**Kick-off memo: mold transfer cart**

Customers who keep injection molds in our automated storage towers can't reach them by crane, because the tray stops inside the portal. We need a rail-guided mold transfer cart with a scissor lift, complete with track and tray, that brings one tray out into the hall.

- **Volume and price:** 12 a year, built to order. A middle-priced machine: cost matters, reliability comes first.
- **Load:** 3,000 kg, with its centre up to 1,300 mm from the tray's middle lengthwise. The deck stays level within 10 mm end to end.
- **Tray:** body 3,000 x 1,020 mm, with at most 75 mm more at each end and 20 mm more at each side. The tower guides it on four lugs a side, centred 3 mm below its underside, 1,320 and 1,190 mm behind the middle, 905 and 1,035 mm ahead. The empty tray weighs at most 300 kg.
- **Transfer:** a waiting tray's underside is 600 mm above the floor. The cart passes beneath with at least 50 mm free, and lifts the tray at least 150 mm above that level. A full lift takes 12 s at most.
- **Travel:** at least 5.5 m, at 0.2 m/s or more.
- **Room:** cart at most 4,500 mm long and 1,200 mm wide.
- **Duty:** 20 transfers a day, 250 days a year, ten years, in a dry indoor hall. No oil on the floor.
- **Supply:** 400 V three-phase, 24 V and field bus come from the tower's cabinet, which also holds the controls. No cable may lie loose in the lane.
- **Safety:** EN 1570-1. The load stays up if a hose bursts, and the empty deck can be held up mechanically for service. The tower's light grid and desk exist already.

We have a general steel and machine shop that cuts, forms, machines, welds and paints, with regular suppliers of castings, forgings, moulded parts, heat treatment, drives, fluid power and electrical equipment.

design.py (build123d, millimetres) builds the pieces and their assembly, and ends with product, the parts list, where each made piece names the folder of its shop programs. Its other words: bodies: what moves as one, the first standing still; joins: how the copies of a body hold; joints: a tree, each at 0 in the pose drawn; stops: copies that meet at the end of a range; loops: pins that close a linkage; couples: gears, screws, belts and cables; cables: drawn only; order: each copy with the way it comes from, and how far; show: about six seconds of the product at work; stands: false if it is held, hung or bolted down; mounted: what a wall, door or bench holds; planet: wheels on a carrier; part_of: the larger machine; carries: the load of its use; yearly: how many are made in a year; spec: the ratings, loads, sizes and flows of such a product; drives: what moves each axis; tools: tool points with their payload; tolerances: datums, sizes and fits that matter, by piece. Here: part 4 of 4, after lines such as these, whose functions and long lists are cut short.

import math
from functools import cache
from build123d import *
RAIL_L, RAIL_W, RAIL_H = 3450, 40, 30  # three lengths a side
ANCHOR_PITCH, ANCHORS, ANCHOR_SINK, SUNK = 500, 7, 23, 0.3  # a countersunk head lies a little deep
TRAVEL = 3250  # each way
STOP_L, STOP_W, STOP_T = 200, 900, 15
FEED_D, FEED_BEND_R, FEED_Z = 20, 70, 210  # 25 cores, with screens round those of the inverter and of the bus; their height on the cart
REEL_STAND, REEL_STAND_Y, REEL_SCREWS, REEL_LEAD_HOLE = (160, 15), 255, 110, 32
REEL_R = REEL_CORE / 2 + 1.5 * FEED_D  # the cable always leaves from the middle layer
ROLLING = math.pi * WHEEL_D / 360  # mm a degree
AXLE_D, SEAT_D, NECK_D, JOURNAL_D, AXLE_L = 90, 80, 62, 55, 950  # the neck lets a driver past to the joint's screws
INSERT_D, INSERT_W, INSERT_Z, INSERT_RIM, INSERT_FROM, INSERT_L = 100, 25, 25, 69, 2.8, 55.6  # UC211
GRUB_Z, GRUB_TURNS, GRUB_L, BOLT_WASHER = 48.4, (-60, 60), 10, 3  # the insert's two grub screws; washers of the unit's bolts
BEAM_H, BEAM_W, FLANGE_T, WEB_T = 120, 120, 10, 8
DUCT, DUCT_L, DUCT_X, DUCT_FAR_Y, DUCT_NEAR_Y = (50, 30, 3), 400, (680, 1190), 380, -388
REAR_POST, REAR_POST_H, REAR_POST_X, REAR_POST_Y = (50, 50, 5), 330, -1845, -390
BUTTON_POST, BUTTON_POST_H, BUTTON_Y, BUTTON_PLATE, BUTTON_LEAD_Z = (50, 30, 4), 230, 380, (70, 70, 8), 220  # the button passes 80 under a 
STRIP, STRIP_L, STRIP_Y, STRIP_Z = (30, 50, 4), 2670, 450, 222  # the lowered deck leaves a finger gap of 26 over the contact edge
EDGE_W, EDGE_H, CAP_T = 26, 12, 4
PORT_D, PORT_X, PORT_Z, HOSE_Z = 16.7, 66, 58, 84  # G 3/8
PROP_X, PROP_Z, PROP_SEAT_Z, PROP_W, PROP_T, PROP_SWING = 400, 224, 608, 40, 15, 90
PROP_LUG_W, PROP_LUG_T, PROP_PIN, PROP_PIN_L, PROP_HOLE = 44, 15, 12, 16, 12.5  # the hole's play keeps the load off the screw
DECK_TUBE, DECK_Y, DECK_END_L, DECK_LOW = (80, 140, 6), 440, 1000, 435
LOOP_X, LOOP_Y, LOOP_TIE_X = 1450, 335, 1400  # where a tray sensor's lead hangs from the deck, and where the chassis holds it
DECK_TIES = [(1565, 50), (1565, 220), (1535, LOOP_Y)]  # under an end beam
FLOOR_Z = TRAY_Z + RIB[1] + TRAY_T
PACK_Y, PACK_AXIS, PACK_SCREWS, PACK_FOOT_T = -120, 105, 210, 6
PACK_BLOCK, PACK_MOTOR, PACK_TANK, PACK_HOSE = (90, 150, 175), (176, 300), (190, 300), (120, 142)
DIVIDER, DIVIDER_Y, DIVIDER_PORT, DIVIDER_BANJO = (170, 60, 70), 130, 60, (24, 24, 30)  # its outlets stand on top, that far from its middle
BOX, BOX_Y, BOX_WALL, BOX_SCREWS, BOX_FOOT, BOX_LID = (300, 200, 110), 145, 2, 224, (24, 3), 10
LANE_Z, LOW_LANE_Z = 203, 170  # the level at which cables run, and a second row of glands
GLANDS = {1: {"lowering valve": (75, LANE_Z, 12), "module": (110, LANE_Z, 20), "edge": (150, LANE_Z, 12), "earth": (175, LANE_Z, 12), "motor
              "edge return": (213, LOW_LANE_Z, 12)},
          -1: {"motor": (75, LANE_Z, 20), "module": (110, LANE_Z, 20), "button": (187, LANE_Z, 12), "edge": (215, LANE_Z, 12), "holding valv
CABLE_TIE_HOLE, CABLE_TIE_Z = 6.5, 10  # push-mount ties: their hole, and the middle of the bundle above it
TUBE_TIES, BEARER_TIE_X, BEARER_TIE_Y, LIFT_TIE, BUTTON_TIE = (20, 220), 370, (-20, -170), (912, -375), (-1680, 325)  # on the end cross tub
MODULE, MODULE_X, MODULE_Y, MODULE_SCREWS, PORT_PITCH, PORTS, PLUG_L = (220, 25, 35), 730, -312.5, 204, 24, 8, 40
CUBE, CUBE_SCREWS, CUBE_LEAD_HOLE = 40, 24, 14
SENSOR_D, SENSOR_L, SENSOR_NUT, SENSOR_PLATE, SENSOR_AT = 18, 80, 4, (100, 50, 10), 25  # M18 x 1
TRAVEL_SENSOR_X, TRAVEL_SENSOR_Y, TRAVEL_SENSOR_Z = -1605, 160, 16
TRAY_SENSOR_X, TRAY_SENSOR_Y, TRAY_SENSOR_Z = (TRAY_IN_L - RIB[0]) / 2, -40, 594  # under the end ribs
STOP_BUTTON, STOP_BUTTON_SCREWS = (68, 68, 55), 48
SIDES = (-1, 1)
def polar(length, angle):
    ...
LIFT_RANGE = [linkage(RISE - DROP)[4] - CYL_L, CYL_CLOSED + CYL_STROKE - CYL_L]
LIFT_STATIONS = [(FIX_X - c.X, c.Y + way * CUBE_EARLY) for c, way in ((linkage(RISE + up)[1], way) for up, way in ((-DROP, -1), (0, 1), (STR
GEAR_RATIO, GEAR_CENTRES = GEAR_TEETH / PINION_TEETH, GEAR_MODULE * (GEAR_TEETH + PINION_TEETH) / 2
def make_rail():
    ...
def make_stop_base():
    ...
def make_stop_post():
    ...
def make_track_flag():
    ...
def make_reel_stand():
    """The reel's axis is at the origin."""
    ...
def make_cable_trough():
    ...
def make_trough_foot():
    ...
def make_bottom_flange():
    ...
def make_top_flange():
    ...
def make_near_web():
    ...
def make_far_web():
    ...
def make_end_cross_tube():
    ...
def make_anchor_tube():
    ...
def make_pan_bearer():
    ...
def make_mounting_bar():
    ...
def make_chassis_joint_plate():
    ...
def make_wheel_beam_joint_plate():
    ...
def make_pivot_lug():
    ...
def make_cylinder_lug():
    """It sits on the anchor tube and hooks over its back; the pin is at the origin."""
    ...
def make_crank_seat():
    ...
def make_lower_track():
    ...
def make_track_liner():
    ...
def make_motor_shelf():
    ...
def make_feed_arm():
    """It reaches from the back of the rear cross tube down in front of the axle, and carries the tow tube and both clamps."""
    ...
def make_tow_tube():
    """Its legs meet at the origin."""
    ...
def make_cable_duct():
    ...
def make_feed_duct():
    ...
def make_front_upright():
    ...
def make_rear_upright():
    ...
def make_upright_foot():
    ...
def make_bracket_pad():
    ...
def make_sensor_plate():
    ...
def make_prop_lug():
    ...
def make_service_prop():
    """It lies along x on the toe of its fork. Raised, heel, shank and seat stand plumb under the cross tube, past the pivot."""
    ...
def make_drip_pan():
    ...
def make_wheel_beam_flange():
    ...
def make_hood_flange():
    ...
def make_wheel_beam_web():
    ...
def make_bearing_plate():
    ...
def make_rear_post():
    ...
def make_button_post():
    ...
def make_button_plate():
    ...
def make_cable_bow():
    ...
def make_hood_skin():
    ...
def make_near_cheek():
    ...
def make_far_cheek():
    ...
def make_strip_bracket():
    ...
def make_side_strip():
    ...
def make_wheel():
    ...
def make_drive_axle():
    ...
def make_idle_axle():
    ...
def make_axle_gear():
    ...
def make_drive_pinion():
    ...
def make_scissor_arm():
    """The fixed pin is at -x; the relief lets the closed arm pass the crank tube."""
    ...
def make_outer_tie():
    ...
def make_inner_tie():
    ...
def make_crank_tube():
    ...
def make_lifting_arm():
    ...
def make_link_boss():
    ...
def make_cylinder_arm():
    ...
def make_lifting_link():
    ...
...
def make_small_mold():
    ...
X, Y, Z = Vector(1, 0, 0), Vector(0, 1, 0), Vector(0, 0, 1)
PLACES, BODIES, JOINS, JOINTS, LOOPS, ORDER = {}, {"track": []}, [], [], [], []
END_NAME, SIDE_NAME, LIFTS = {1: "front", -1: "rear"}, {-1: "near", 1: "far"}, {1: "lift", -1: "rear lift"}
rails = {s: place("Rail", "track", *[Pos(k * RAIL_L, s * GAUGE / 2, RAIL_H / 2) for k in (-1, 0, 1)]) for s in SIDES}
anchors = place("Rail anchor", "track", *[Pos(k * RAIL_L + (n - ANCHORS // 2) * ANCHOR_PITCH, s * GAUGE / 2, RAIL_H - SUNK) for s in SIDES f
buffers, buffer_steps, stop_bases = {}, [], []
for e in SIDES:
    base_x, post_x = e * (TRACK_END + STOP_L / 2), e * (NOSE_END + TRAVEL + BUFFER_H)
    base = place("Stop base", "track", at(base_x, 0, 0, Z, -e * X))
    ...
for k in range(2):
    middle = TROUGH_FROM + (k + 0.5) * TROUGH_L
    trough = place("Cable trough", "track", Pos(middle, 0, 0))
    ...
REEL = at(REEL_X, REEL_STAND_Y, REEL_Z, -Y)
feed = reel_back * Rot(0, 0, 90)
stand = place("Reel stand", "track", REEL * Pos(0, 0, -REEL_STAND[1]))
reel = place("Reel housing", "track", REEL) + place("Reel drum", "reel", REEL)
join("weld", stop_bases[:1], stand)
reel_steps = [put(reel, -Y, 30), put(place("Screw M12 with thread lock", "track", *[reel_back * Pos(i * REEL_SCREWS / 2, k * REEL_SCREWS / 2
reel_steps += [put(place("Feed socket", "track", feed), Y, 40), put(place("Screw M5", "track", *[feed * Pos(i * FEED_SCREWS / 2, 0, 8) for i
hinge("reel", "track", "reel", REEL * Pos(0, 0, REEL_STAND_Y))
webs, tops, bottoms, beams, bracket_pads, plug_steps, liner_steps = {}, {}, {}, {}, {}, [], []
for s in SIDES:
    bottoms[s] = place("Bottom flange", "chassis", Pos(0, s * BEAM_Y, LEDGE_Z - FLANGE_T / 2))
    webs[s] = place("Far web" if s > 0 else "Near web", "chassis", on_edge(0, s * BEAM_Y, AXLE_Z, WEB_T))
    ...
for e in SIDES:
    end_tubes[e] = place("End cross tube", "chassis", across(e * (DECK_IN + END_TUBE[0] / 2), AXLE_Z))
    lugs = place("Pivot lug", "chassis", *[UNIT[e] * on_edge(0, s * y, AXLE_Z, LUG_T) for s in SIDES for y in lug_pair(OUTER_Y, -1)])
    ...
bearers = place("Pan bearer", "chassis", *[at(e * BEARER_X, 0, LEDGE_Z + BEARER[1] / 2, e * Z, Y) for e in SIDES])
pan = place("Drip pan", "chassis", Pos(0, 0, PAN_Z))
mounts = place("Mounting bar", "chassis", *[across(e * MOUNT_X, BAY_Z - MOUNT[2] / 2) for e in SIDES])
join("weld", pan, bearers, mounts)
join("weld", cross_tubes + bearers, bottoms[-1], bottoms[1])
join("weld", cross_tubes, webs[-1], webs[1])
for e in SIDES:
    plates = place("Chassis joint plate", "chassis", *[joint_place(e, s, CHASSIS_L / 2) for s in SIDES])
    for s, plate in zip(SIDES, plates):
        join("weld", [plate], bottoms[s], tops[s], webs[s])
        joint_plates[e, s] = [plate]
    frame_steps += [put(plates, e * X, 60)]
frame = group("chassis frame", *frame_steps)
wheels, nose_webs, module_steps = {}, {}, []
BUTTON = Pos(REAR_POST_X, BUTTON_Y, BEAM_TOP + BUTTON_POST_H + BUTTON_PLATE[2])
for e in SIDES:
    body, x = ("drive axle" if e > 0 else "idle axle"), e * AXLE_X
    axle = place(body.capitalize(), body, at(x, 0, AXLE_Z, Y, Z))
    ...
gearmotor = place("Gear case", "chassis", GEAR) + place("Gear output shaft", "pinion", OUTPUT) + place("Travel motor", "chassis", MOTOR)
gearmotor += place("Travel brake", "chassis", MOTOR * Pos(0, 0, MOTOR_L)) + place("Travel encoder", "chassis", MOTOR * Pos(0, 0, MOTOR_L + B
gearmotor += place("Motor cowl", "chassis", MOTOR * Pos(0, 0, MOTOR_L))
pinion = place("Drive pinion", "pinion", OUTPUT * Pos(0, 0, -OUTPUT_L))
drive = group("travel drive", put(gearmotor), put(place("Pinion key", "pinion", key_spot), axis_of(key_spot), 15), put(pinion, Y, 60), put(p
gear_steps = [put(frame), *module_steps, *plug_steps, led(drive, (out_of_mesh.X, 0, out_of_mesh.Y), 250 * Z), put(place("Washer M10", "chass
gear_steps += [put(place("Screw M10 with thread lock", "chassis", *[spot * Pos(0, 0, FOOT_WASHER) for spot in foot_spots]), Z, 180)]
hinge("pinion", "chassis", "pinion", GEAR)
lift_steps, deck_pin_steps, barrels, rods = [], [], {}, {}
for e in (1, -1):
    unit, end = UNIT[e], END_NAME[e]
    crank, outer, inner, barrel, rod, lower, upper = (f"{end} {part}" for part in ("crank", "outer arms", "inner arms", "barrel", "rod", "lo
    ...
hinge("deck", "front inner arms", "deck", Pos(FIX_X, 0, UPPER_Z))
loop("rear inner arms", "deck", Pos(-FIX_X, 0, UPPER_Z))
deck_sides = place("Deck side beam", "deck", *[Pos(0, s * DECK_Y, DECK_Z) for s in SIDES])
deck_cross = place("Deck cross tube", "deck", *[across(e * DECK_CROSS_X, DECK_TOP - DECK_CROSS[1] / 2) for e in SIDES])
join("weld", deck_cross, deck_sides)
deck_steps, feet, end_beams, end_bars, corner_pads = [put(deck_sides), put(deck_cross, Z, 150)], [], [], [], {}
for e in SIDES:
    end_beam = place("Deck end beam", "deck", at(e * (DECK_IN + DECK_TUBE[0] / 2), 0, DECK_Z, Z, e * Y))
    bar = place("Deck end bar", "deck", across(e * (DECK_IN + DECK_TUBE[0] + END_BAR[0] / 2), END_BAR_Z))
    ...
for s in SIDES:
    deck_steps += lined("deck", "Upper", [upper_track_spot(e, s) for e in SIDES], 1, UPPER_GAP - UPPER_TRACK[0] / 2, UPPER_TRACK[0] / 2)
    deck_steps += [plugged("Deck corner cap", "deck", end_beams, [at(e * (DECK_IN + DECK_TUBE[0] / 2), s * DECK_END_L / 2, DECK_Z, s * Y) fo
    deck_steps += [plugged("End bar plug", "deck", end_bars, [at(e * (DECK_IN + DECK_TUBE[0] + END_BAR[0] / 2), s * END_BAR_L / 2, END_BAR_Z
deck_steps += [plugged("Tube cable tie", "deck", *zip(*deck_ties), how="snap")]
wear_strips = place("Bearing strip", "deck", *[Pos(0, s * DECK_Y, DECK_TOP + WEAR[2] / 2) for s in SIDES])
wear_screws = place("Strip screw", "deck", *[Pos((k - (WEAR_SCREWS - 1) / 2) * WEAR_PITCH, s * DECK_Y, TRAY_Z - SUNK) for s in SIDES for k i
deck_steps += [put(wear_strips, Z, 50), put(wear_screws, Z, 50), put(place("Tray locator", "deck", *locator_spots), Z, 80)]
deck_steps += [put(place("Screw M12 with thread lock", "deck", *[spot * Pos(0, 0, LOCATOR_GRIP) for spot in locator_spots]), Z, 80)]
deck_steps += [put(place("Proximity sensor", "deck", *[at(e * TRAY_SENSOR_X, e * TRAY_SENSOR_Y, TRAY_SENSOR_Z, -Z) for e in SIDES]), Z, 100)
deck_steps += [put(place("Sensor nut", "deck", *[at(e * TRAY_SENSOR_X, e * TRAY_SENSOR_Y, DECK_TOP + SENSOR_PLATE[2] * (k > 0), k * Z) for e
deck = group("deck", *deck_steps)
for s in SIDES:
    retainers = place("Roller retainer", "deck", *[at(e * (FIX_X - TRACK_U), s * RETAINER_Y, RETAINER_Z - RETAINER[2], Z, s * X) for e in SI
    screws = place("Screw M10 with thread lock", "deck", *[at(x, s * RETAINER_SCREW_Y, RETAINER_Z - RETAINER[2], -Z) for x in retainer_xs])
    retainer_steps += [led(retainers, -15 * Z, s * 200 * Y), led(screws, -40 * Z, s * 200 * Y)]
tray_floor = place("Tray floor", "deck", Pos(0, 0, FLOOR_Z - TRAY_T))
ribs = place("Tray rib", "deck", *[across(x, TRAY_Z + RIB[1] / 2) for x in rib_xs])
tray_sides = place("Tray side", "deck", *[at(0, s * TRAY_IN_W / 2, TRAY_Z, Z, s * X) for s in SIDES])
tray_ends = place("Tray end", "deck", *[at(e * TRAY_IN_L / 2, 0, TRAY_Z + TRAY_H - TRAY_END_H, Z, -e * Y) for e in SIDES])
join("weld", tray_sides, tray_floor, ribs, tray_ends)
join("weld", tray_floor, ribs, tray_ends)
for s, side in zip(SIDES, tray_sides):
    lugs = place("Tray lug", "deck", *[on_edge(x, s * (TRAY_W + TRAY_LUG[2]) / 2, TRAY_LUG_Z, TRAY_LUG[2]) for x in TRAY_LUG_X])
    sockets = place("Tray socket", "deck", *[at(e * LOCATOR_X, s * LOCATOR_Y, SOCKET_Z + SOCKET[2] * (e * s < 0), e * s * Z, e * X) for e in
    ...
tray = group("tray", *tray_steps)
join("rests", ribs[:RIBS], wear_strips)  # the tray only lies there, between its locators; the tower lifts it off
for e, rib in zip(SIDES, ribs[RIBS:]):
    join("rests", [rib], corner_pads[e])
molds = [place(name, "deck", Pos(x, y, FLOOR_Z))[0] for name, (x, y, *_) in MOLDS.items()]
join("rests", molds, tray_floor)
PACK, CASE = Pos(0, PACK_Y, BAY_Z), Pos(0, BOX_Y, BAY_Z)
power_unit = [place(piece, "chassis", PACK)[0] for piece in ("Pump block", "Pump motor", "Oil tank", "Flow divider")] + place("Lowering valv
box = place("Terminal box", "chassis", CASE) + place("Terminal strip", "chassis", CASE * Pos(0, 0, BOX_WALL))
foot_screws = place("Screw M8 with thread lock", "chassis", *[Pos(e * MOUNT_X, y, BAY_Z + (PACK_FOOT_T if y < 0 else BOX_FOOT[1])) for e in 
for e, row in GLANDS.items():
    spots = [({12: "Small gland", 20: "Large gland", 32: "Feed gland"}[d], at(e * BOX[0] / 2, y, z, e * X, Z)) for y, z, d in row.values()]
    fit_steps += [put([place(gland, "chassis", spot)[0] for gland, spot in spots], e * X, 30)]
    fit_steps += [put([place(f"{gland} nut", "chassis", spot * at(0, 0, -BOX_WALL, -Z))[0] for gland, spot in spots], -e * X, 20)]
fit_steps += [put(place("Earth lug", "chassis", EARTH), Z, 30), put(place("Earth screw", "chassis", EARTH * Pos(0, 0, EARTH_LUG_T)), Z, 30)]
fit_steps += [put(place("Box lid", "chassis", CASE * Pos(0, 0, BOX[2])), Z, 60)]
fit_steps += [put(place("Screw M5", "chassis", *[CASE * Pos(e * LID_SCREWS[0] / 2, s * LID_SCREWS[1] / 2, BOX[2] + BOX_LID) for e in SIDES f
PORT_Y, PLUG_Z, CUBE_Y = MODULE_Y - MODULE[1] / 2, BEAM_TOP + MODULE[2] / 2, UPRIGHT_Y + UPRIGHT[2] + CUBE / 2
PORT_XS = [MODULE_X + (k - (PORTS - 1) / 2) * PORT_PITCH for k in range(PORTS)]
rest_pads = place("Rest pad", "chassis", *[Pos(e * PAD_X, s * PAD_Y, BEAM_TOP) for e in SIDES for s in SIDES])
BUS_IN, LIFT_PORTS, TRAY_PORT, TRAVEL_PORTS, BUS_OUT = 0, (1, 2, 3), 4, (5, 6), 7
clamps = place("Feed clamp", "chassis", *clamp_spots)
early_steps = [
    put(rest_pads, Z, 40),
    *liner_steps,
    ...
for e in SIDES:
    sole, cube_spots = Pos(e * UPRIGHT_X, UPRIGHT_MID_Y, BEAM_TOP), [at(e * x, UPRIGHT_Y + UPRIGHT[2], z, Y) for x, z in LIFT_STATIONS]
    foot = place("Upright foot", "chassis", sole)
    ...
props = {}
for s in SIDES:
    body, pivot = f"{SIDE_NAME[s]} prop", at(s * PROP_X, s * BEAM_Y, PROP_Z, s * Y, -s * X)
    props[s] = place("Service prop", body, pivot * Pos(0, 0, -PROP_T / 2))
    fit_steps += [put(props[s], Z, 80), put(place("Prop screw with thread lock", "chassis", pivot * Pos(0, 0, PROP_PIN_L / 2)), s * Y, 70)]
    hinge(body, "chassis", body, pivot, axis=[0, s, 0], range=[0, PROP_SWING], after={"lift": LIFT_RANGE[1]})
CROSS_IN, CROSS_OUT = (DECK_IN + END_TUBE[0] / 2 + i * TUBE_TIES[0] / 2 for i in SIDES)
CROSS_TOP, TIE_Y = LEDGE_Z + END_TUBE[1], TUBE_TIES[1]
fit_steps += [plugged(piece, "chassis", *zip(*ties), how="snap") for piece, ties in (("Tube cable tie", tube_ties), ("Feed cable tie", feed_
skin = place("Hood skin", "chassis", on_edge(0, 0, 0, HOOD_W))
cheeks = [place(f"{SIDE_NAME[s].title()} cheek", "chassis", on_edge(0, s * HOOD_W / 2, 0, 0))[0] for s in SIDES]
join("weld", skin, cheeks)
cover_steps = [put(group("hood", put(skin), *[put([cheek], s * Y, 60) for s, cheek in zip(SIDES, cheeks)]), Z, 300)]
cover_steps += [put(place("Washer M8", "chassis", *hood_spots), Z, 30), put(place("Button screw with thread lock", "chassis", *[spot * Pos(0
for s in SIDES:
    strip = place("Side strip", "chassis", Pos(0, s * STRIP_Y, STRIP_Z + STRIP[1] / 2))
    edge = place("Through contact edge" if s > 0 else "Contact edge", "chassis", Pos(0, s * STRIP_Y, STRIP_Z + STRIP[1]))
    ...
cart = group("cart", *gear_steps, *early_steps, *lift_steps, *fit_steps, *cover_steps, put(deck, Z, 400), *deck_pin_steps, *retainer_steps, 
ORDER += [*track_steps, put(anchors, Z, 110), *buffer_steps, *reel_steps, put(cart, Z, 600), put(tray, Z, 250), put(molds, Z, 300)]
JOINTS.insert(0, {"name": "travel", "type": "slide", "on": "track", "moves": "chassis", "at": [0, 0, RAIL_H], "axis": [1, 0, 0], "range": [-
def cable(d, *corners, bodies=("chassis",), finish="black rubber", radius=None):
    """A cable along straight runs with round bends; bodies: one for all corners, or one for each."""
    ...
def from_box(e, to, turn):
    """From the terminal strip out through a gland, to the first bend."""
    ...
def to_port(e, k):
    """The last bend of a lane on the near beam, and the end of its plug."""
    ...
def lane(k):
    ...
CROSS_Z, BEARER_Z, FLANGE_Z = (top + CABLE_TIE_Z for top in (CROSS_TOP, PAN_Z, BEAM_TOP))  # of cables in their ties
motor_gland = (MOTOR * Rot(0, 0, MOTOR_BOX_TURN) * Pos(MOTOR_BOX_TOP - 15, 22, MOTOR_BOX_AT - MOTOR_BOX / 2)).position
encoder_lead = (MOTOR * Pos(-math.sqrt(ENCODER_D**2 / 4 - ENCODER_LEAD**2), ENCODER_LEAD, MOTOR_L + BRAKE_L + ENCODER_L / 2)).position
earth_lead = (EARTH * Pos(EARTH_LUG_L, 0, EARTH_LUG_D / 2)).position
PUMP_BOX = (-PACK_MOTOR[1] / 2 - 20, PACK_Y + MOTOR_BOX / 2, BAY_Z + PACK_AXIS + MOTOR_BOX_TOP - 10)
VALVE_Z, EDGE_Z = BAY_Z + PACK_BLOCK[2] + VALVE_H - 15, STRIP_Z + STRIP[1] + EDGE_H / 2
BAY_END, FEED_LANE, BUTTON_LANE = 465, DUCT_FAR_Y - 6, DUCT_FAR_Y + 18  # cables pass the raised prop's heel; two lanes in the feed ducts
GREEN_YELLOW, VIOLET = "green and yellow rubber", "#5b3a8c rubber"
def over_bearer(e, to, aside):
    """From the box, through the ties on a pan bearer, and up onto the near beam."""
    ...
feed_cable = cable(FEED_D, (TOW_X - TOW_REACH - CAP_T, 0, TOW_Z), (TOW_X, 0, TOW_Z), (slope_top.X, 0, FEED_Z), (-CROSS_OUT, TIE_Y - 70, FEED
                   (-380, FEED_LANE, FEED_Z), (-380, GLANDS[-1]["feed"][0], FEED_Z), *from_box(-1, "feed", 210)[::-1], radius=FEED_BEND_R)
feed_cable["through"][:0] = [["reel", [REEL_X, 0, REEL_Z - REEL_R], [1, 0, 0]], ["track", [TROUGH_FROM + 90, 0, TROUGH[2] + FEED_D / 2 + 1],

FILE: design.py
CABLES = [
    feed_cable,
    cable(FEED_D, feed.position, (REEL * Pos(0, 0, 30)).position, bodies=["track"]),
    cable(12, *from_box(1, "motor", 235), (235, DUCT_FAR_Y + 4, LANE_Z), (1480, DUCT_FAR_Y + 4, LANE_Z), (1492, 285, LANE_Z), (1500, TIE_Y, CROSS_Z), (1555, TIE_Y, CROSS_Z), (1600, TIE_Y, CROSS_Z - 6),
          (1715, TIE_Y, 272), (motor_gland.X, 140, motor_gland.Z), motor_gland),
    cable(10, *from_box(-1, "motor", 230), (-230, GLANDS[-1]["motor"][0], PUMP_BOX[2]), (PUMP_BOX[0], 10, PUMP_BOX[2]), PUMP_BOX),
    cable(6, *from_box(1, "lowering valve", 215), (215, GLANDS[1]["lowering valve"][0], VALVE_Z), (215, PACK_Y, VALVE_Z), (40, PACK_Y, VALVE_Z)),
    cable(6, *from_box(-1, "button", 235), (-235, BUTTON_LANE, LANE_Z), (-1470, BUTTON_LANE, LANE_Z), (-1520, BUTTON_TIE[1], LANE_Z + 1), (-1620, BUTTON_TIE[1], LANE_Z + 1), (BUTTON_TIE[0] + 20, BUTTON_TIE[1], FLANGE_Z),
          (BUTTON_TIE[0] - 20, BUTTON_TIE[1], FLANGE_Z), (-1790, BUTTON_Y, BUTTON_LEAD_Z), (REAR_POST_X - 5, BUTTON_Y, BUTTON_LEAD_Z), BUTTON.position, radius=18),
    cable(5, *from_box(-1, "edge", 210), (-210, 405, LANE_Z), (-210, 405, EDGE_Z), (-210, STRIP_Y - EDGE_W / 2, EDGE_Z)),
    cable(5, *from_box(1, "edge return", 200), (200, 275, LANE_Z), (200, 405, LANE_Z), (200, 405, EDGE_Z), (200, STRIP_Y - EDGE_W / 2, EDGE_Z)),
    cable(5, *over_bearer(1, "edge", 4), (BAY_END + 4, -375, PLUG_Z), (BAY_END + 4, -375, EDGE_Z), (BAY_END + 4, EDGE_W / 2 - STRIP_Y, EDGE_Z)),
    cable(6, encoder_lead, (CROSS_OUT, encoder_lead.Y, CROSS_Z), (CROSS_OUT, -255, CROSS_Z), (1478, lane(BUS_OUT), PLUG_Z), *to_port(1, BUS_OUT), finish=VIOLET),
    cable(4, *from_box(1, "earth", BEARER_TIE_X), (BEARER_TIE_X, GLANDS[1]["earth"][0], earth_lead.Z), earth_lead, finish=GREEN_YELLOW),
]
for e in SIDES:
    barrel = f"{END_NAME[e]} barrel"
    stud = (CASE * Pos(e * EARTH_STUD[0], EARTH_STUD[1], EARTH_STUD[2] if e > 0 else BOX[2] + BOX_LID - EARTH_STUD[2])).position  # of the box, and of its lid
    CABLES += [cable(4, (e * TERMINALS[0] / 2, stud.Y, LANE_Z - 20), (stud.X, stud.Y, LANE_Z - 20), stud, finish=GREEN_YELLOW)]
    aside = -2.5 * (e > 0)
    CABLES += [cable(8, *over_bearer(e, "module", aside), (e * (BAY_END + aside), lane(BUS_IN), PLUG_Z), *to_port(e, BUS_IN), finish=VIOLET)]
    for k, (x, z), (along, up) in zip(LIFT_PORTS, LIFT_STATIONS, ((2.5, 0), (0, -4.2), (-2.5, 0))):
        drop, y, low = e * (LIFT_TIE[0] + along), CUBE_Y + 4.4 * (along == 0), FLANGE_Z + up
        CABLES += [cable(5, (e * (x - CUBE / 2), CUBE_Y, z), (drop, y, z), (drop, y, low), (drop, lane(k), low), (e * 850, lane(k), PLUG_Z), *to_port(e, k), radius=14)]
    k, x = TRAVEL_PORTS[e > 0], -(CROSS_IN if e > 0 else CROSS_OUT)
    over = [(TRAVEL_SENSOR_X, e * TRAVEL_SENSOR_Y, TRAVEL_SENSOR_Z + SENSOR_L), (TRAVEL_SENSOR_X, e * TRAVEL_SENSOR_Y, CROSS_Z), (x, e * TRAVEL_SENSOR_Y, CROSS_Z)]
    CABLES += [cable(5, *over, (x, -255, CROSS_Z), (6 * e - 1476, lane(k), PLUG_Z), *to_port(-1, k))]
    # the lead of a tray sensor runs in ties under its end beam, and lies in a U, longer than the raised deck needs, between these and a tie on the chassis
    under, (tie_x, _) = DECK_LOW - CABLE_TIE_Z, DECK_TIES[0]
    on_deck = [(TRAY_SENSOR_X, TRAY_SENSOR_Y, TRAY_SENSOR_Z - SENSOR_L), (TRAY_SENSOR_X, TRAY_SENSOR_Y, under), (tie_x, TRAY_SENSOR_Y, under), (tie_x, LOOP_Y, under), (LOOP_X + 50, LOOP_Y, under),
               (LOOP_X, LOOP_Y, 370), (LOOP_TIE_X - 80, LOOP_Y, 360)]
    onward = [(1476, 250, FLANGE_Z), (1480, 190, FLANGE_Z), (CROSS_IN, 110, CROSS_Z), (CROSS_IN, -250, CROSS_Z), (1490, -295, FLANGE_Z)] * (e > 0) + [(e * (LOOP_TIE_X + 45), lane(TRAY_PORT), FLANGE_Z)]
    lead = cable(5, *[(e * x, e * y, z) for x, y, z in on_deck], bodies=["deck"])
    lead["through"] += cable(5, *[(e * x, e * LOOP_Y, FLANGE_Z) for x in (LOOP_TIE_X - 140, LOOP_TIE_X + 45)], *onward, (e * 1400, lane(TRAY_PORT), PLUG_Z), *to_port(e, TRAY_PORT))["through"]
    CABLES += [lead]
    # hose and valve lead bow to either side, for the swing of the cylinder
    elbow, plug = barrels[e] * Pos(PORT_X - HOSE_END, 0, HOSE_Z), barrels[e] * Pos(PORT_X - 40, 0, PORT_Z + VALVE_BLOCK[2] + VALVE_H - 15)
    start, along = (e * (DIVIDER_PORT + HOSE_END), PACK_Y + PACK_HOSE[0], BAY_Z + PACK_HOSE[1]), list((elbow * Pos(1, 0, 0)).position - elbow.position)
    CABLES += [{"d": 14, "finish": "black rubber", "through": [["chassis", start, [e, 0, 0]], ["chassis", [e * 370, *start[1:]], [e, 0, 0]], ["chassis", [e * 560, -45, start[2]], [e, 0, 0]],
                                                                [barrel, list(elbow.position), along]]}]
    lead = cable(6, *from_box(e, "holding valve", 260), (e * 340, 12, start[2]), (e * 380, 12, start[2]))
    lead["through"] += [["chassis", [e * 560, 45, start[2] + 20], [e, 0, 0]], [barrel, list(plug.position), along]]
    CABLES += [lead]


if __name__ == "__main__":
    assembly = Compound(children=[
        *[spot * make_rail() for spot in PLACES["Rail"]],  # Rail
        *[spot * make_rail_anchor() for spot in PLACES["Rail anchor"]],  # Rail anchor
        *[spot * make_stop_base() for spot in PLACES["Stop base"]],  # Stop base
        *[spot * make_stop_post() for spot in PLACES["Stop post"]],  # Stop post
        *[spot * make_end_buffer() for spot in PLACES["End buffer"]],  # End buffer
        *[spot * make_stop_anchor() for spot in PLACES["Stop anchor"]],  # Stop anchor
        *[spot * make_track_flag() for spot in PLACES["Track flag"]],  # Track flag
        *[spot * make_cable_trough() for spot in PLACES["Cable trough"]],  # Cable trough
        *[spot * make_trough_foot() for spot in PLACES["Trough foot"]],  # Trough foot
        *[spot * make_reel_stand() for spot in PLACES["Reel stand"]],  # Reel stand
        *[spot * make_reel_housing() for spot in PLACES["Reel housing"]],  # Reel housing
        *[spot * make_reel_drum() for spot in PLACES["Reel drum"]],  # Reel drum
        *[spot * make_screw_m12_with_thread_lock() for spot in PLACES["Screw M12 with thread lock"]],  # Screw M12 with thread lock
        *[spot * make_feed_socket() for spot in PLACES["Feed socket"]],  # Feed socket
        *[spot * make_screw_m5() for spot in PLACES["Screw M5"]],  # Screw M5
        *[spot * make_bottom_flange() for spot in PLACES["Bottom flange"]],  # Bottom flange
        *[spot * make_near_web() for spot in PLACES["Near web"]],  # Near web
        *[spot * make_top_flange() for spot in PLACES["Top flange"]],  # Top flange
        *[spot * make_crank_seat() for spot in PLACES["Crank seat"]],  # Crank seat
        *[spot * make_lower_track() for spot in PLACES["Lower track"]],  # Lower track
        *[spot * make_track_liner() for spot in PLACES["Track liner"]],  # Track liner
        *[spot * make_lower_liner_screw_with_thread_lock() for spot in PLACES["Lower liner screw with thread lock"]],  # Lower liner screw with thread lock
        *[spot * make_bracket_pad() for spot in PLACES["Bracket pad"]],  # Bracket pad
        *[spot * make_prop_lug() for spot in PLACES["Prop lug"]],  # Prop lug
        *[spot * make_cable_duct() for spot in PLACES["Cable duct"]],  # Cable duct
        *[spot * make_duct_bush() for spot in PLACES["Duct bush"]],  # Duct bush
        *[spot * make_rear_upright() for spot in PLACES["Rear upright"]],  # Rear upright
        *[spot * make_front_upright() for spot in PLACES["Front upright"]],  # Front upright
        *[spot * make_upright_foot() for spot in PLACES["Upright foot"]],  # Upright foot
        *[spot * make_far_web() for spot in PLACES["Far web"]],  # Far web
        *[spot * make_feed_duct() for spot in PLACES["Feed duct"]],  # Feed duct
        *[spot * make_feed_duct_bush() for spot in PLACES["Feed duct bush"]],  # Feed duct bush
        *[spot * make_end_cross_tube() for spot in PLACES["End cross tube"]],  # End cross tube
        *[spot * make_pivot_lug() for spot in PLACES["Pivot lug"]],  # Pivot lug
        *[spot * make_sensor_plate() for spot in PLACES["Sensor plate"]],  # Sensor plate
        *[spot * make_feed_arm() for spot in PLACES["Feed arm"]],  # Feed arm
        *[spot * make_tow_tube() for spot in PLACES["Tow tube"]],  # Tow tube
        *[spot * make_tow_tube_bush() for spot in PLACES["Tow tube bush"]],  # Tow tube bush
        *[spot * make_anchor_tube() for spot in PLACES["Anchor tube"]],  # Anchor tube
        *[spot * make_cylinder_lug() for spot in PLACES["Cylinder lug"]],  # Cylinder lug
        *[spot * make_motor_shelf() for spot in PLACES["Motor shelf"]],  # Motor shelf
        *[spot * make_pan_bearer() for spot in PLACES["Pan bearer"]],  # Pan bearer
        *[spot * make_drip_pan() for spot in PLACES["Drip pan"]],  # Drip pan
        *[spot * make_mounting_bar() for spot in PLACES["Mounting bar"]],  # Mounting bar
        *[spot * make_chassis_joint_plate() for spot in PLACES["Chassis joint plate"]],  # Chassis joint plate
        *[spot * make_idle_axle() for spot in PLACES["Idle axle"]],  # Idle axle
        *[spot * make_parallel_key() for spot in PLACES["Parallel key"]],  # Parallel key
        *[spot * make_wheel() for spot in PLACES["Wheel"]],  # Wheel
        *[spot * make_wheel_beam_flange() for spot in PLACES["Wheel beam flange"]],  # Wheel beam flange
        *[spot * make_wheel_beam_web() for spot in PLACES["Wheel beam web"]],  # Wheel beam web
        *[spot * make_bearing_plate() for spot in PLACES["Bearing plate"]],  # Bearing plate
        *[spot * make_wheel_beam_joint_plate() for spot in PLACES["Wheel beam joint plate"]],  # Wheel beam joint plate
        *[spot * make_rear_post() for spot in PLACES["Rear post"]],  # Rear post
        *[spot * make_cable_bow() for spot in PLACES["Cable bow"]],  # Cable bow
        *[spot * make_rear_post_plug() for spot in PLACES["Rear post plug"]],  # Rear post plug
        *[spot * make_dowel_pin() for spot in PLACES["Dowel pin"]],  # Dowel pin
        *[spot * make_bearing_housing() for spot in PLACES["Bearing housing"]],  # Bearing housing
        *[spot * make_bearing_outer_ring() for spot in PLACES["Bearing outer ring"]],  # Bearing outer ring
        *[spot * make_bearing_inner_ring() for spot in PLACES["Bearing inner ring"]],  # Bearing inner ring
        *[spot * make_washer_m16() for spot in PLACES["Washer M16"]],  # Washer M16
        *[spot * make_bearing_bolt_with_thread_lock() for spot in PLACES["Bearing bolt with thread lock"]],  # Bearing bolt with thread lock
        *[spot * make_set_screw() for spot in PLACES["Set screw"]],  # Set screw
        *[spot * make_bearing_grub_screw() for spot in PLACES["Bearing grub screw"]],  # Bearing grub screw
        *[spot * make_button_post() for spot in PLACES["Button post"]],  # Button post
        *[spot * make_button_plate() for spot in PLACES["Button plate"]],  # Button plate
        *[spot * make_drive_axle() for spot in PLACES["Drive axle"]],  # Drive axle
        *[spot * make_axle_gear() for spot in PLACES["Axle gear"]],  # Axle gear
        *[spot * make_gear_key() for spot in PLACES["Gear key"]],  # Gear key
        *[spot * make_hood_flange() for spot in PLACES["Hood flange"]],  # Hood flange
        *[spot * make_gear_case() for spot in PLACES["Gear case"]],  # Gear case
        *[spot * make_gear_output_shaft() for spot in PLACES["Gear output shaft"]],  # Gear output shaft
        *[spot * make_travel_motor() for spot in PLACES["Travel motor"]],  # Travel motor
        *[spot * make_travel_brake() for spot in PLACES["Travel brake"]],  # Travel brake
        *[spot * make_travel_encoder() for spot in PLACES["Travel encoder"]],  # Travel encoder
        *[spot * make_motor_cowl() for spot in PLACES["Motor cowl"]],  # Motor cowl
        *[spot * make_drive_pinion() for spot in PLACES["Drive pinion"]],  # Drive pinion
        *[spot * make_pinion_key() for spot in PLACES["Pinion key"]],  # Pinion key
        *[spot * make_washer_m10() for spot in PLACES["Washer M10"]],  # Washer M10
        *[spot * make_screw_m10_with_thread_lock() for spot in PLACES["Screw M10 with thread lock"]],  # Screw M10 with thread lock
        *[spot * make_crank_tube() for spot in PLACES["Crank tube"]],  # Crank tube
        *[spot * make_cylinder_arm() for spot in PLACES["Cylinder arm"]],  # Cylinder arm
        *[spot * make_lifting_arm() for spot in PLACES["Lifting arm"]],  # Lifting arm
        *[spot * make_link_boss() for spot in PLACES["Link boss"]],  # Link boss
        *[spot * make_crank_bush() for spot in PLACES["Crank bush"]],  # Crank bush
        *[spot * make_pivot_bush() for spot in PLACES["Pivot bush"]],  # Pivot bush
        *[spot * make_crank_shaft() for spot in PLACES["Crank shaft"]],  # Crank shaft
        *[spot * make_keeper_plate() for spot in PLACES["Keeper plate"]],  # Keeper plate
        *[spot * make_screw_m8_with_thread_lock() for spot in PLACES["Screw M8 with thread lock"]],  # Screw M8 with thread lock
        *[spot * make_cylinder_barrel() for spot in PLACES["Cylinder barrel"]],  # Cylinder barrel
        *[spot * make_cylinder_rod() for spot in PLACES["Cylinder rod"]],  # Cylinder rod
        *[spot * make_holding_valve() for spot in PLACES["Holding valve"]],  # Holding valve
        *[spot * make_cylinder_pin() for spot in PLACES["Cylinder pin"]],  # Cylinder pin
        *[spot * make_circlip_35() for spot in PLACES["Circlip 35"]],  # Circlip 35
        *[spot * make_scissor_arm() for spot in PLACES["Scissor arm"]],  # Scissor arm
        *[spot * make_roller_axle_bush() for spot in PLACES["Roller axle bush"]],  # Roller axle bush
        *[spot * make_outer_tie() for spot in PLACES["Outer tie"]],  # Outer tie
        *[spot * make_pivot_pin() for spot in PLACES["Pivot pin"]],  # Pivot pin
        *[spot * make_inner_tie() for spot in PLACES["Inner tie"]],  # Inner tie
        *[spot * make_lower_roller_axle() for spot in PLACES["Lower roller axle"]],  # Lower roller axle
        *[spot * make_roller() for spot in PLACES["Roller"]],  # Roller
        *[spot * make_circlip_50() for spot in PLACES["Circlip 50"]],  # Circlip 50
        *[spot * make_circlip_40() for spot in PLACES["Circlip 40"]],  # Circlip 40
        *[spot * make_lifting_link() for spot in PLACES["Lifting link"]],  # Lifting link
        *[spot * make_arm_spacer() for spot in PLACES["Arm spacer"]],  # Arm spacer
        *[spot * make_link_pin() for spot in PLACES["Link pin"]],  # Link pin
        *[spot * make_centre_pin() for spot in PLACES["Centre pin"]],  # Centre pin
        *[spot * make_thrust_washer() for spot in PLACES["Thrust washer"]],  # Thrust washer
        *[spot * make_upper_roller_axle() for spot in PLACES["Upper roller axle"]],  # Upper roller axle
        *[spot * make_deck_side_beam() for spot in PLACES["Deck side beam"]],  # Deck side beam
        *[spot * make_deck_cross_tube() for spot in PLACES["Deck cross tube"]],  # Deck cross tube
        *[spot * make_deck_end_beam() for spot in PLACES["Deck end beam"]],  # Deck end beam
        *[spot * make_deck_end_bar() for spot in PLACES["Deck end bar"]],  # Deck end bar
        *[spot * make_deck_foot() for spot in PLACES["Deck foot"]],  # Deck foot
        *[spot * make_foot_plate() for spot in PLACES["Foot plate"]],  # Foot plate
        *[spot * make_upper_track() for spot in PLACES["Upper track"]],  # Upper track
        *[spot * make_upper_liner_screw_with_thread_lock() for spot in PLACES["Upper liner screw with thread lock"]],  # Upper liner screw with thread lock
        *[spot * make_locator_pad() for spot in PLACES["Locator pad"]],  # Locator pad
        *[spot * make_deck_corner_cap() for spot in PLACES["Deck corner cap"]],  # Deck corner cap
        *[spot * make_end_bar_plug() for spot in PLACES["End bar plug"]],  # End bar plug
        *[spot * make_tube_cable_tie() for spot in PLACES["Tube cable tie"]],  # Tube cable tie
        *[spot * make_bearing_strip() for spot in PLACES["Bearing strip"]],  # Bearing strip
        *[spot * make_strip_screw() for spot in PLACES["Strip screw"]],  # Strip screw
        *[spot * make_tray_locator() for spot in PLACES["Tray locator"]],  # Tray locator
        *[spot * make_proximity_sensor() for spot in PLACES["Proximity sensor"]],  # Proximity sensor
        *[spot * make_sensor_nut() for spot in PLACES["Sensor nut"]],  # Sensor nut
        *[spot * make_roller_retainer() for spot in PLACES["Roller retainer"]],  # Roller retainer
        *[spot * make_tray_floor() for spot in PLACES["Tray floor"]],  # Tray floor
        *[spot * make_tray_rib() for spot in PLACES["Tray rib"]],  # Tray rib
        *[spot * make_tray_side() for spot in PLACES["Tray side"]],  # Tray side
        *[spot * make_tray_end() for spot in PLACES["Tray end"]],  # Tray end
        *[spot * make_tray_lug() for spot in PLACES["Tray lug"]],  # Tray lug
        *[spot * make_tray_socket() for spot in PLACES["Tray socket"]],  # Tray socket
        *[spot * make_tray_lug_rib() for spot in PLACES["Tray lug rib"]],  # Tray lug rib
        *[spot * make_tray_shoe() for spot in PLACES["Tray shoe"]],  # Tray shoe
        *[spot * make_large_mold() for spot in PLACES["Large mold"]],  # Large mold
        *[spot * make_middle_mold() for spot in PLACES["Middle mold"]],  # Middle mold
        *[spot * make_tall_mold() for spot in PLACES["Tall mold"]],  # Tall mold
        *[spot * make_small_mold() for spot in PLACES["Small mold"]],  # Small mold
        *[spot * make_pump_block() for spot in PLACES["Pump block"]],  # Pump block
        *[spot * make_pump_motor() for spot in PLACES["Pump motor"]],  # Pump motor
        *[spot * make_oil_tank() for spot in PLACES["Oil tank"]],  # Oil tank
        *[spot * make_flow_divider() for spot in PLACES["Flow divider"]],  # Flow divider
        *[spot * make_lowering_valve() for spot in PLACES["Lowering valve"]],  # Lowering valve
        *[spot * make_terminal_box() for spot in PLACES["Terminal box"]],  # Terminal box
        *[spot * make_terminal_strip() for spot in PLACES["Terminal strip"]],  # Terminal strip
        *[spot * make_small_gland() for spot in PLACES["Small gland"]],  # Small gland
        *[spot * make_large_gland() for spot in PLACES["Large gland"]],  # Large gland
        *[spot * make_small_gland_nut() for spot in PLACES["Small gland nut"]],  # Small gland nut
        *[spot * make_large_gland_nut() for spot in PLACES["Large gland nut"]],  # Large gland nut
        *[spot * make_feed_gland() for spot in PLACES["Feed gland"]],  # Feed gland
        *[spot * make_feed_gland_nut() for spot in PLACES["Feed gland nut"]],  # Feed gland nut
        *[spot * make_earth_lug() for spot in PLACES["Earth lug"]],  # Earth lug
        *[spot * make_earth_screw() for spot in PLACES["Earth screw"]],  # Earth screw
        *[spot * make_box_lid() for spot in PLACES["Box lid"]],  # Box lid
        *[spot * make_rest_pad() for spot in PLACES["Rest pad"]],  # Rest pad
        *[spot * make_feed_clamp() for spot in PLACES["Feed clamp"]],  # Feed clamp

        *[spot * make_grommet() for spot in PLACES["Grommet"]],  # Grommet
        *[spot * make_lift_sensor() for spot in PLACES["Lift sensor"]],  # Lift sensor
        *[spot * make_input_module() for spot in PLACES["Input module"]],  # Input module
        *[spot * make_module_screw() for spot in PLACES["Module screw"]],  # Module screw
        *[spot * make_bus_plug() for spot in PLACES["Bus plug"]],  # Bus plug
        *[spot * make_socket_cap() for spot in PLACES["Socket cap"]],  # Socket cap
        *[spot * make_sensor_plug() for spot in PLACES["Sensor plug"]],  # Sensor plug
        *[spot * make_stop_button_box() for spot in PLACES["Stop button box"]],  # Stop button box
        *[spot * make_stop_button_head() for spot in PLACES["Stop button head"]],  # Stop button head
        *[spot * make_clamp_screw() for spot in PLACES["Clamp screw"]],  # Clamp screw
        *[spot * make_service_prop() for spot in PLACES["Service prop"]],  # Service prop
        *[spot * make_prop_screw_with_thread_lock() for spot in PLACES["Prop screw with thread lock"]],  # Prop screw with thread lock
        *[spot * make_feed_cable_tie() for spot in PLACES["Feed cable tie"]],  # Feed cable tie
        *[spot * make_flange_cable_tie() for spot in PLACES["Flange cable tie"]],  # Flange cable tie
        *[spot * make_hood_skin() for spot in PLACES["Hood skin"]],  # Hood skin
        *[spot * make_near_cheek() for spot in PLACES["Near cheek"]],  # Near cheek
        *[spot * make_far_cheek() for spot in PLACES["Far cheek"]],  # Far cheek
        *[spot * make_washer_m8() for spot in PLACES["Washer M8"]],  # Washer M8
        *[spot * make_button_screw_with_thread_lock() for spot in PLACES["Button screw with thread lock"]],  # Button screw with thread lock
        *[spot * make_side_strip() for spot in PLACES["Side strip"]],  # Side strip
        *[spot * make_contact_edge() for spot in PLACES["Contact edge"]],  # Contact edge
        *[spot * make_through_contact_edge() for spot in PLACES["Through contact edge"]],  # Through contact edge
        *[spot * make_strip_plug() for spot in PLACES["Strip plug"]],  # Strip plug
        *[spot * make_strip_bracket() for spot in PLACES["Strip bracket"]],  # Strip bracket
    ])

BLUE, BLUE_PLASTIC, WHITE, DARK = "#2668bd paint", "#2668bd plastic", "#e2e5e4 paint", "#2b2b2c paint"
S235, S355, ALLOY, CASE_STEEL, WEAR_STEEL = "mild steel S235", "structural steel S355", "alloy steel 42CrMo4", "case-hardening steel 16MnCr5", "wear steel 450 HB"
MADE = [
    (S355, DARK, "Rail"),
    (S235, DARK, "Stop base, Stop post, Track flag, Bearing strip, Reel stand, Cable trough, Trough foot"),
    (S355, BLUE, "Bottom flange, Top flange, Near web, Far web, End cross tube, Anchor tube, Pan bearer, Chassis joint plate, Wheel beam joint plate, Pivot lug, Cylinder lug, Crank seat, "
                 "Lower track, Motor shelf, Wheel beam flange, Hood flange, Wheel beam web, Bearing plate, Scissor arm, Outer tie, Inner tie, Crank tube, Lifting arm, Cylinder arm, Lifting link, Link boss, "
                 "Deck side beam, Deck end beam, Deck cross tube, Deck end bar, Deck foot, Upper track"),
    (S235, BLUE, "Cable duct, Front upright, Rear upright, Bracket pad, Sensor plate, Prop lug, Service prop, Drip pan, Mounting bar, Rear post, Cable bow, Hood skin, Near cheek, Far cheek, Foot plate, Locator pad, "
                 "Feed duct, Feed arm, Button post, Button plate, Tow tube, Upright foot"),
    (S235, WHITE, "Tray side, Tray end, Tray floor, Tray lug, Tray lug rib, Tray socket, Tray shoe"),
    (S355, WHITE, "Tray rib"),
    (S235, "zinc steel", "Keeper plate, Arm spacer"),
    (WEAR_STEEL, "blackened steel", "Track liner, Roller retainer"),
    (S355, "#8a8880 paint", "Side strip, Strip bracket"),
    (ALLOY, "blackened steel", "Wheel, Drive axle, Idle axle, Axle gear, Drive pinion"),
    (ALLOY, "bright steel", "Centre pin, Link pin, Cylinder pin, Pivot pin, Crank shaft, Lower roller axle, Upper roller axle"),
    (CASE_STEEL, "blackened steel", "Roller, Tray locator"),
]
PIECES = {name: {"folder": name.lower().replace(" ", "_"), "material": material, "finish": finish} for material, finish, names in MADE for name in names.split(", ")}


def thread(male, d, pitch, start, way, length):
    return {"male": male, "d": d, "pitch": pitch, "from": list(Vector(start)), "to": list(Vector(start) + way * length)}


def bought(name, material, finish, grams, *threads, **more):
    return {"bought": name, "material": material, "finish": finish, "grams": grams, **({"threads": list(threads)} if threads else {}), **more}


UCFL = "two-bolt flange bearing UCFL211, cast housing with ball insert UC211, bore 55, 43.4 kN dynamic, 29.2 kN static"
GEARMOTOR = "foot-mounted helical gearmotor 20:1, 98 N m at 70 rpm, shaft 25 x 50, three-phase induction motor 0.75 kW 400 V with thermal protector, spring brake and absolute field bus encoder"
REEL_UNIT = "spring cable reel for 10 m of 20 mm reeling cable, 200 N pull, 24 slip rings and earth, 500 V 16 A, IP65"
CYLINDER = "hydraulic cylinder 80/45 x 150, bushed cross-tube eyes for 35 mm pins, 210 bar"
POWER_UNIT = "hydraulic power unit, induction motor 400 V 2.2 kW with thermal protector, 9 l/min, 11.5 MPa, 8 l tank, check valve, 24 V lowering valve with flow control, motor-assisted flow divider"
STATION = "emergency stop button in a yellow box 68 x 68, brass inserts in its back, 2 NC"
ENCLOSURE = "steel terminal box 300 x 200 x 120 with outside feet, IP65, terminals 500 V 24 A"
PIECES |= {
    "Rail anchor": bought("countersunk concrete anchor M10 for a 30 mm fixture", "steel", "blackened steel", 25, thread(True, 10, 1.5, (0, 0, SUNK - RAIL_H), Z, 20), hosted=True),
    "Stop anchor": bought("countersunk concrete anchor M10 for a 15 mm fixture", "steel", "blackened steel", 16, thread(True, 10, 1.5, (0, 0, SUNK - STOP_T), Z, 8), hosted=True),
    "Strip screw": {"bought": "ISO10642 M6x35"},
    "Screw M12 with thread lock": {"bought": "ISO4762 M12x35"},
    "Screw M8 with thread lock": {"bought": "ISO4762 M8x16"},
    "Screw M10 with thread lock": {"bought": "ISO4762 M10x30"},
    "Clamp screw": {"bought": "ISO4762 M6x50"},
    "Lower liner screw with thread lock": {"bought": "ISO4762 M6x25"},
    "Upper liner screw with thread lock": {"bought": "ISO4762 M6x30"},
    "Earth screw": {"bought": "ISO4762 M6x10"},
    "Screw M5": {"bought": "ISO7380 M5x16"},
    "Module screw": {"bought": "ISO4762 M5x45"},
    "Button screw with thread lock": {"bought": "ISO7380 M8x16"},
    "Bearing bolt with thread lock": {"bought": "ISO4017 M16x40", "finish": "zinc steel"},
    "Washer M16": {"bought": "ISO7089 M16", "finish": "zinc steel"},
    "Set screw": {"bought": "ISO4026 M8x8"},
    "Bearing grub screw": {"bought": "ISO4026 M10x10"},
    "Washer M8": {"bought": "ISO7089 M8"},
    "Washer M10": {"bought": "ISO7089 M10"},
    "Dowel pin": bought("grooved pin 12 x 40, full-length parallel grooves, ISO 8740, 79 kN in single shear", "steel", "bright steel", 35),
    "Thrust washer": bought("oil-impregnated thrust washer 50.3 x 70 x 2", "sintered bronze", "bronze", 25),
    "Prop screw with thread lock": bought("shoulder screw 12 x 16, M10, ISO 7379, 12.9", "alloy steel", "blackened steel", 37, thread(True, 10, 1.5, (0, 0, -PROP_PIN_L), -Z, 16)),
    "Sensor nut": bought("lock nut M18 x 1", "brass", "nickel", 7, thread(False, SENSOR_D, 1, (0, 0, 0), Z, SENSOR_NUT)),
    "Circlip 50": bought("shaft circlip DIN 471 50 x 2, groove 47 x 2.15", "spring steel", "blackened spring steel", 10, flexible=True),
    "Circlip 40": bought("shaft circlip DIN 471 40 x 1.75, groove 37.5 x 1.85", "spring steel", "blackened spring steel", 6, flexible=True),
    "Circlip 35": bought("shaft circlip DIN 471 35 x 1.5, groove 33 x 1.6", "spring steel", "blackened spring steel", 4, flexible=True),
    "Pivot bush": bought("flanged composite bush 40 x 44 x 26, flange 53", "mild steel strip with sintered bronze and PTFE lining", "tin-plated steel", 62),
    "Crank bush": bought("wrapped composite bush 50 x 55 x 40", "mild steel strip with sintered bronze and PTFE lining", "tin-plated steel", 124),
    "Roller axle bush": bought("wrapped composite bush 50 x 55 x 25", "mild steel strip with sintered bronze and PTFE lining", "tin-plated steel", 78),
    "Parallel key": bought("parallel key DIN6885 A 22 x 14 x 63, steel C45", "steel C45", "bright steel", 141),
    "Gear key": bought("parallel key DIN6885 A 25 x 14 x 63, steel C45", "steel C45", "bright steel", 158),
    "Pinion key": bought("parallel key DIN6885 A 8 x 7 x 40, steel C45", "steel C45", "bright steel", 17),
    "Bearing housing": bought(UCFL, "cast iron", "#1f4a86 paint", 2150),
    "Bearing outer ring": bought(UCFL, "bearing steel 100Cr6 with rubber seals", "blackened steel", 578),
    "Bearing inner ring": bought(UCFL, "bearing steel 100Cr6", "bright steel", 472, *[thread(False, 10, 1.5, polar(JOURNAL_D / 2, turn) + GRUB_Z * Z, polar(1, turn), (INSERT_RIM - JOURNAL_D) / 2) for turn in GRUB_TURNS]),
    "Gear case": bought(GEARMOTOR, "cast iron", "grey paint", 8000),
    "Gear output shaft": bought(GEARMOTOR, "steel", "bright steel", 1400),
    "Travel motor": bought(GEARMOTOR, "aluminium", "grey paint", 9200),
    "Travel brake": bought(GEARMOTOR, "steel", "zinc steel", 2000),
    "Travel encoder": bought(GEARMOTOR, "aluminium", "black paint", 300),
    "Motor cowl": bought(GEARMOTOR, "mild steel", "grey paint", 500),
    "Cylinder barrel": bought(CYLINDER, "steel", "black paint", 9800, thread(False, PORT_D, 1.337, (PORT_X, 0, PORT_Z), -Z, 14)),
    "Cylinder rod": bought(CYLINDER, "steel, hard chromed", "chrome", 6300),
    "Holding valve": bought("hydraulic seat valve, normally closed both ways, coil 24 V 0.8 A, with port relief at 17 MPa, flow control, banjo G 3/8 and hose end DN8, 250 bar",
                            "steel", "zinc steel", 1000, thread(True, PORT_D, 1.337, (0, 0, 0), -Z, 12)),
    "Reel housing": bought(REEL_UNIT, "aluminium", "grey paint", 9000, *[thread(False, 12, 1.75, (i * REEL_SCREWS / 2, k * REEL_SCREWS / 2, 0), Z, 24) for i in SIDES for k in SIDES]),
    "Reel drum": bought(REEL_UNIT, "steel", "zinc steel", 26000),
    "Feed clamp": bought("clamp DIN 3015-1 for 20 mm, with cover plate", "PP", "black plastic", 70),
    "Pump block": bought(POWER_UNIT, "aluminium", "aluminium", 9300),
    "Flow divider": bought(POWER_UNIT, "aluminium", "aluminium", 3500),
    "Pump motor": bought(POWER_UNIT, "aluminium", "black paint", 17000),
    "Oil tank": bought(POWER_UNIT, "steel", "black paint", 9500),
    "Lowering valve": bought(POWER_UNIT, "steel", "black plastic", 400),
    "Terminal box": bought(ENCLOSURE, "steel", "light grey paint", 2600, *[thread(False, 5, 0.8, (e * LID_SCREWS[0] / 2, s * LID_SCREWS[1] / 2, BOX[2]), -Z, 12) for e in SIDES for s in SIDES]),
    "Terminal strip": bought(ENCLOSURE, "PA6 V0", "grey plastic", 700),
    "Box lid": bought("lid for steel terminal box 300 x 200, with gasket and earth stud", "steel", "light grey paint", 900),
    "Large gland": bought("nylon cable gland M20 x 1.5, cable 7 to 13 mm", "pa6", "light grey", 15, thread(True, 20, 1.5, (0, 0, 0), -Z, 8)),
    "Small gland": bought("nylon cable gland M12 x 1.5, cable 3.5 to 7 mm", "pa6", "light grey", 5, thread(True, 12, 1.5, (0, 0, 0), -Z, 8)),
    "Feed gland": bought("nylon cable gland M32 x 1.5, cable 11 to 21 mm", "pa6", "light grey", 35, thread(True, 32, 1.5, (0, 0, 0), -Z, 8)),
    "Feed gland nut": bought("hex lock nut M32x1.5, 36 across flats, 4 high", "brass", "nickel", 11, thread(False, 32, 1.5, (0, 0, 0), Z, 4)),
    "Large gland nut": bought("hex lock nut M20x1.5, 24 across flats, 3 high", "brass", "nickel", 5, thread(False, 20, 1.5, (0, 0, 0), Z, 3)),
    "Small gland nut": bought("hex lock nut M12x1.5, 15 across flats, 2.8 high", "brass", "nickel", 2, thread(False, 12, 1.5, (0, 0, 0), Z, 2.8)),
    "Tube cable tie": bought("push-mount cable tie 4.8 x 150 for a 6.5 mm hole in a 6 mm wall", "pa6", "black plastic", 2),
    "Flange cable tie": bought("push-mount cable tie 4.8 x 150 for a 6.5 mm hole in a 10 mm wall", "pa6", "black plastic", 2),
    "Feed cable tie": bought("push-mount cable tie 4.8 x 200 with a 20 mm stand-off, for a 6.5 mm hole in a 6 mm wall", "pa6", "black plastic", 3),
    "Earth lug": bought("uninsulated tubular cable lug 4 mm2 for an M6 screw", "copper, tinned", "tin", 2),
    "Input module": bought("field bus input module 24 V 0.2 A, IP67, 6 inputs M12 A, bus in and out M12 B, switchable terminator", "PBT", "dark grey plastic", 300, *[thread(False, 12, 1, (x - MODULE_X, -MODULE[1] / 2, MODULE[2] / 2), Y, 12) for x in PORT_XS]),
    "Sensor plug": bought("moulded cable plug M12 A, straight, 60 V, 4 A", "nickel-plated brass in TPU", "black plastic", 25, thread(True, 12, 1, (0, 0, 0), -Z, 9)),
    "Bus plug": bought("moulded cable plug M12 B, straight, screened, 60 V, 4 A", "nickel-plated brass in TPU", "#5b3a8c plastic", 25, thread(True, 12, 1, (0, 0, 0), -Z, 9)),
    "Socket cap": bought("screw cap M12 x 1, IP67", "pa6", "black plastic", 1, thread(True, 12, 1, (0, 0, 0), -Z, 6)),
    "Lift sensor": bought("inductive proximity sensor 40 x 40 x 40, flush, 24 V, range 15 mm", "PBT", "dark grey plastic", 130, *[thread(False, 5, 0.8, (i * CUBE_SCREWS / 2, 0, 0), Z, 14) for i in SIDES]),
    "Proximity sensor": bought("inductive proximity sensor M18 x 1, 24 V, range 12 mm", "brass", "nickel", 70, thread(True, SENSOR_D, 1, (0, 0, 0), Z, SENSOR_L)),
    "Stop button box": bought(STATION, "PC", "yellow plastic", 130, *[thread(False, 5, 0.8, (i * STOP_BUTTON_SCREWS / 2, 0, 0), Z, 12) for i in SIDES]),
    "Stop button head": bought(STATION, "pa6", "red plastic", 28),
    "Feed socket": bought("heavy-duty hybrid connector socket, 24 poles and earth, keyed, 500 V 16 A, IP65", "aluminium", "grey paint", 300),
    "Contact edge": bought("safety contact edge 26 x 12, self-adhesive, 24 V, 8.2 kilohm end resistor", "rubber EPDM", "#8d8f8c rubber", 700),
    "Through contact edge": bought("safety contact edge 26 x 12, self-adhesive, 24 V, through type with two leads and no resistor", "rubber EPDM", "#8d8f8c rubber", 700),
    "Strip plug": bought("tube end plug for tube 50 x 30", "LDPE", "black plastic", 7),
    "Rear post plug": bought("tube end plug for tube 50 x 50", "LDPE", BLUE_PLASTIC, 12),
    "End bar plug": bought("tube end plug for tube 60 x 60", "LDPE", BLUE_PLASTIC, 17),
    "Deck corner cap": bought("tube end plug for tube 140 x 80", "LDPE", "#4f4f46 plastic", 48),
    "Duct bush": bought("open cable bush for tube 50 x 30", "LDPE", "black plastic", 5),
    "Feed duct bush": bought("open cable bush for tube 60 x 40", "LDPE", "black plastic", 7),
    "Tow tube bush": bought("open cable bush for round tube 36 x 3, bore 24", "LDPE", "black plastic", 4),
    "Grommet": bought("push-in grommet for a 22 mm hole, bore 14", "rubber EPDM", "black rubber", 3),
    "Rest pad": bought("polyurethane buffer 60 x 25 with stud M10, 17 kN", "polyurethane on a steel plate", "black rubber", 155, thread(True, 10, 1.5, (0, 0, 0), -Z, FLANGE_T)),
    "End buffer": bought("rubber buffer 75 x 50 with a steel face and a stud M12", "rubber between steel plates", "black rubber", 350, thread(True, 12, 1.75, (0, 0, 0), -Z, 20)),
    "Large mold": bought("injection mold 446 x 490 x 485", "tool steel", "#77746a paint", 780000, prop=True),
    "Middle mold": bought("injection mold 440 x 330 x 440", "tool steel", "#4a4838 paint", 470000, prop=True),
    "Tall mold": bought("injection mold 560 x 370 x 575", "tool steel", "#35322e paint", 870000, prop=True),
    "Small mold": bought("injection mold 300 x 350 x 395", "tool steel", "#66675f paint", 300000, prop=True),
}

product = {
    "name": "Rail-guided mold transfer cart with scissor lift",
    "yearly": 12,
    "part_of": "automated storage tower",
    "stands": False,
    "mounted": rails[-1] + rails[1] + stop_bases,
    "pieces": PIECES,
    "bodies": BODIES,
    "joins": JOINS,
    "joints": JOINTS,
    "loops": LOOPS,
    "couples": [{"follows": "travel", "drive": "drive axle", "between": [rails[-1][2], wheels[1][0]], "ratio": ROLLING, "friction": True, "planet": True},
                {"follows": "idle axle", "drive": "travel", "between": [wheels[-1][0], rails[-1][0]], "ratio": 1 / ROLLING, "friction": True, "planet": True},
                {"follows": "pinion", "drive": "drive axle", "between": pinion + axle_gear, "ratio": -GEAR_RATIO},
                {"follows": "reel", "drive": "travel", "ratio": -math.degrees(1 / REEL_R), "cable": True}],
    "stops": [*[{"joint": "travel", "at": e * TRAVEL, "between": [nose_webs[e, -1][0], buffers[e][0]]} for e in SIDES],
              *[{"joint": LIFTS[e], "at": LIFT_RANGE[0], "between": [feet[1 + e], rest_pads[1 + e]]} for e in SIDES],
              *[{"joint": LIFTS[e], "at": LIFT_RANGE[1], "between": rods[e]} for e in SIDES],
              *[{"joint": f"{SIDE_NAME[s]} prop", "at": angle, "between": props[s] + tops[s]} for s in SIDES for angle in (0, PROP_SWING)]],
    "drives": [{"joint": "drive axle", "by": ["Gear case-1", "Gear output shaft-1"], "rated": 275, "peak": 440, "speed": 140, "brake": True},
               # The flow divider gives both cylinders the same flow whatever each carries, and the pump sees the mean of their pressures: 3 t ask 8.3 MPa with friction.
               {"joint": "lift", "by": rods[1], "rated": 87000, "peak": 99700, "speed": 15, "brake": True}],
    "tools": [{"on": tray_floor[0], "at": [0, 0, FLOOR_Z], "payload_kg": 3000}],
    "carries": [{"on": tray_floor, "newtons": 29400}],
    # Supply, from the tower's cabinet, which holds the breakers and fuses, through the feed socket, the reel's slip rings and its 20 mm cable to the terminal box:
    #   400 V 3-phase 1.9 A from the inverter, which limits the current: travel motor, by the 12 mm cable, 4 x 1.5 mm2 and pairs for brake and thermal protector
    #   400 V 3-phase 4.7 A from a contactor and a 6.3 A motor breaker: pump motor, by the 10 mm cable, 4 x 1.5 mm2 and a pair for its thermal protector, in series with the travel motor's
    #   24 V 1.1 A from the brake relay, 2 A fuse: spring brake
    #   24 V 0.8 A from each of three safe outputs, 2 A fuses: lowering valve, front and rear holding valve, by a 6 mm cable each; each output watches its coil's current,
    #     and a failed coil or lead shuts all three. Each holding valve shuts at its own end's lift sensor, so the deck levels at every station
    #   24 V 0.6 A, 2 A fuse, and field bus: both input modules, by the violet 8 mm cables; the encoder is a node of its own, on the front module's bus outlet
    #     each module: three lift sensors and a tray sensor, a plug each; the rear one also both travel sensors
    #   two stop channels to the safety relay, through the stop button: a trip cuts both motors, drops the brake and shuts the three valves;
    #     the stop button on the tower's desk and its light grid are in the same loop
    #   one loop to an 8.2 kilohm evaluator in the cabinet: into the far contact edge, a through type, back to the terminal strip by its second lead, and on to the near edge,
    #     which holds the only resistor; a pressed edge or a broken lead shuts the lowering valve and stops pump and travel, and the pump can be started again to raise the deck;
    #     outside the tower's light grid the deck lowers only while a button on the desk is held
    #   earth: by the feed cable to the terminal strip, on to both motors, and by green and yellow wires to the box, its lid and the chassis
    # Oil: one DN8 hose, 14 mm, from each section of the flow divider to a cylinder's holding valve, which passes oil only while its coil is on, or through its port relief;
    #   to lower, the pump runs too: the lowering valve opens the divider's inlet to the tank, and sends the pump's oil to the divider's motor section, since the bare deck
    #   is too light to turn it. The deck sinks by its own weight only; a loaded one overruns the motor section, and the lowering valve's flow control holds its speed
    "cables": CABLES,
    "order": ORDER,
    "tolerances": {"together": [["Chassis joint plate", "Wheel beam joint plate"], ["Bearing plate", "Bearing housing"]]},
    "show": [{"move": {"lift": LIFT_RANGE[0]}, "seconds": 1}, {"move": {"lift": LIFT_RANGE[1]}, "seconds": 1.5}, {"move": {"lift": 0}, "seconds": 1},
             {"move": {"drive axle": 1080}, "seconds": 2}, {"move": {"drive axle": 0}, "seconds": 2}],
    "spec": {"grams": 1600000, "volts": 400, "watts": 3000},
}
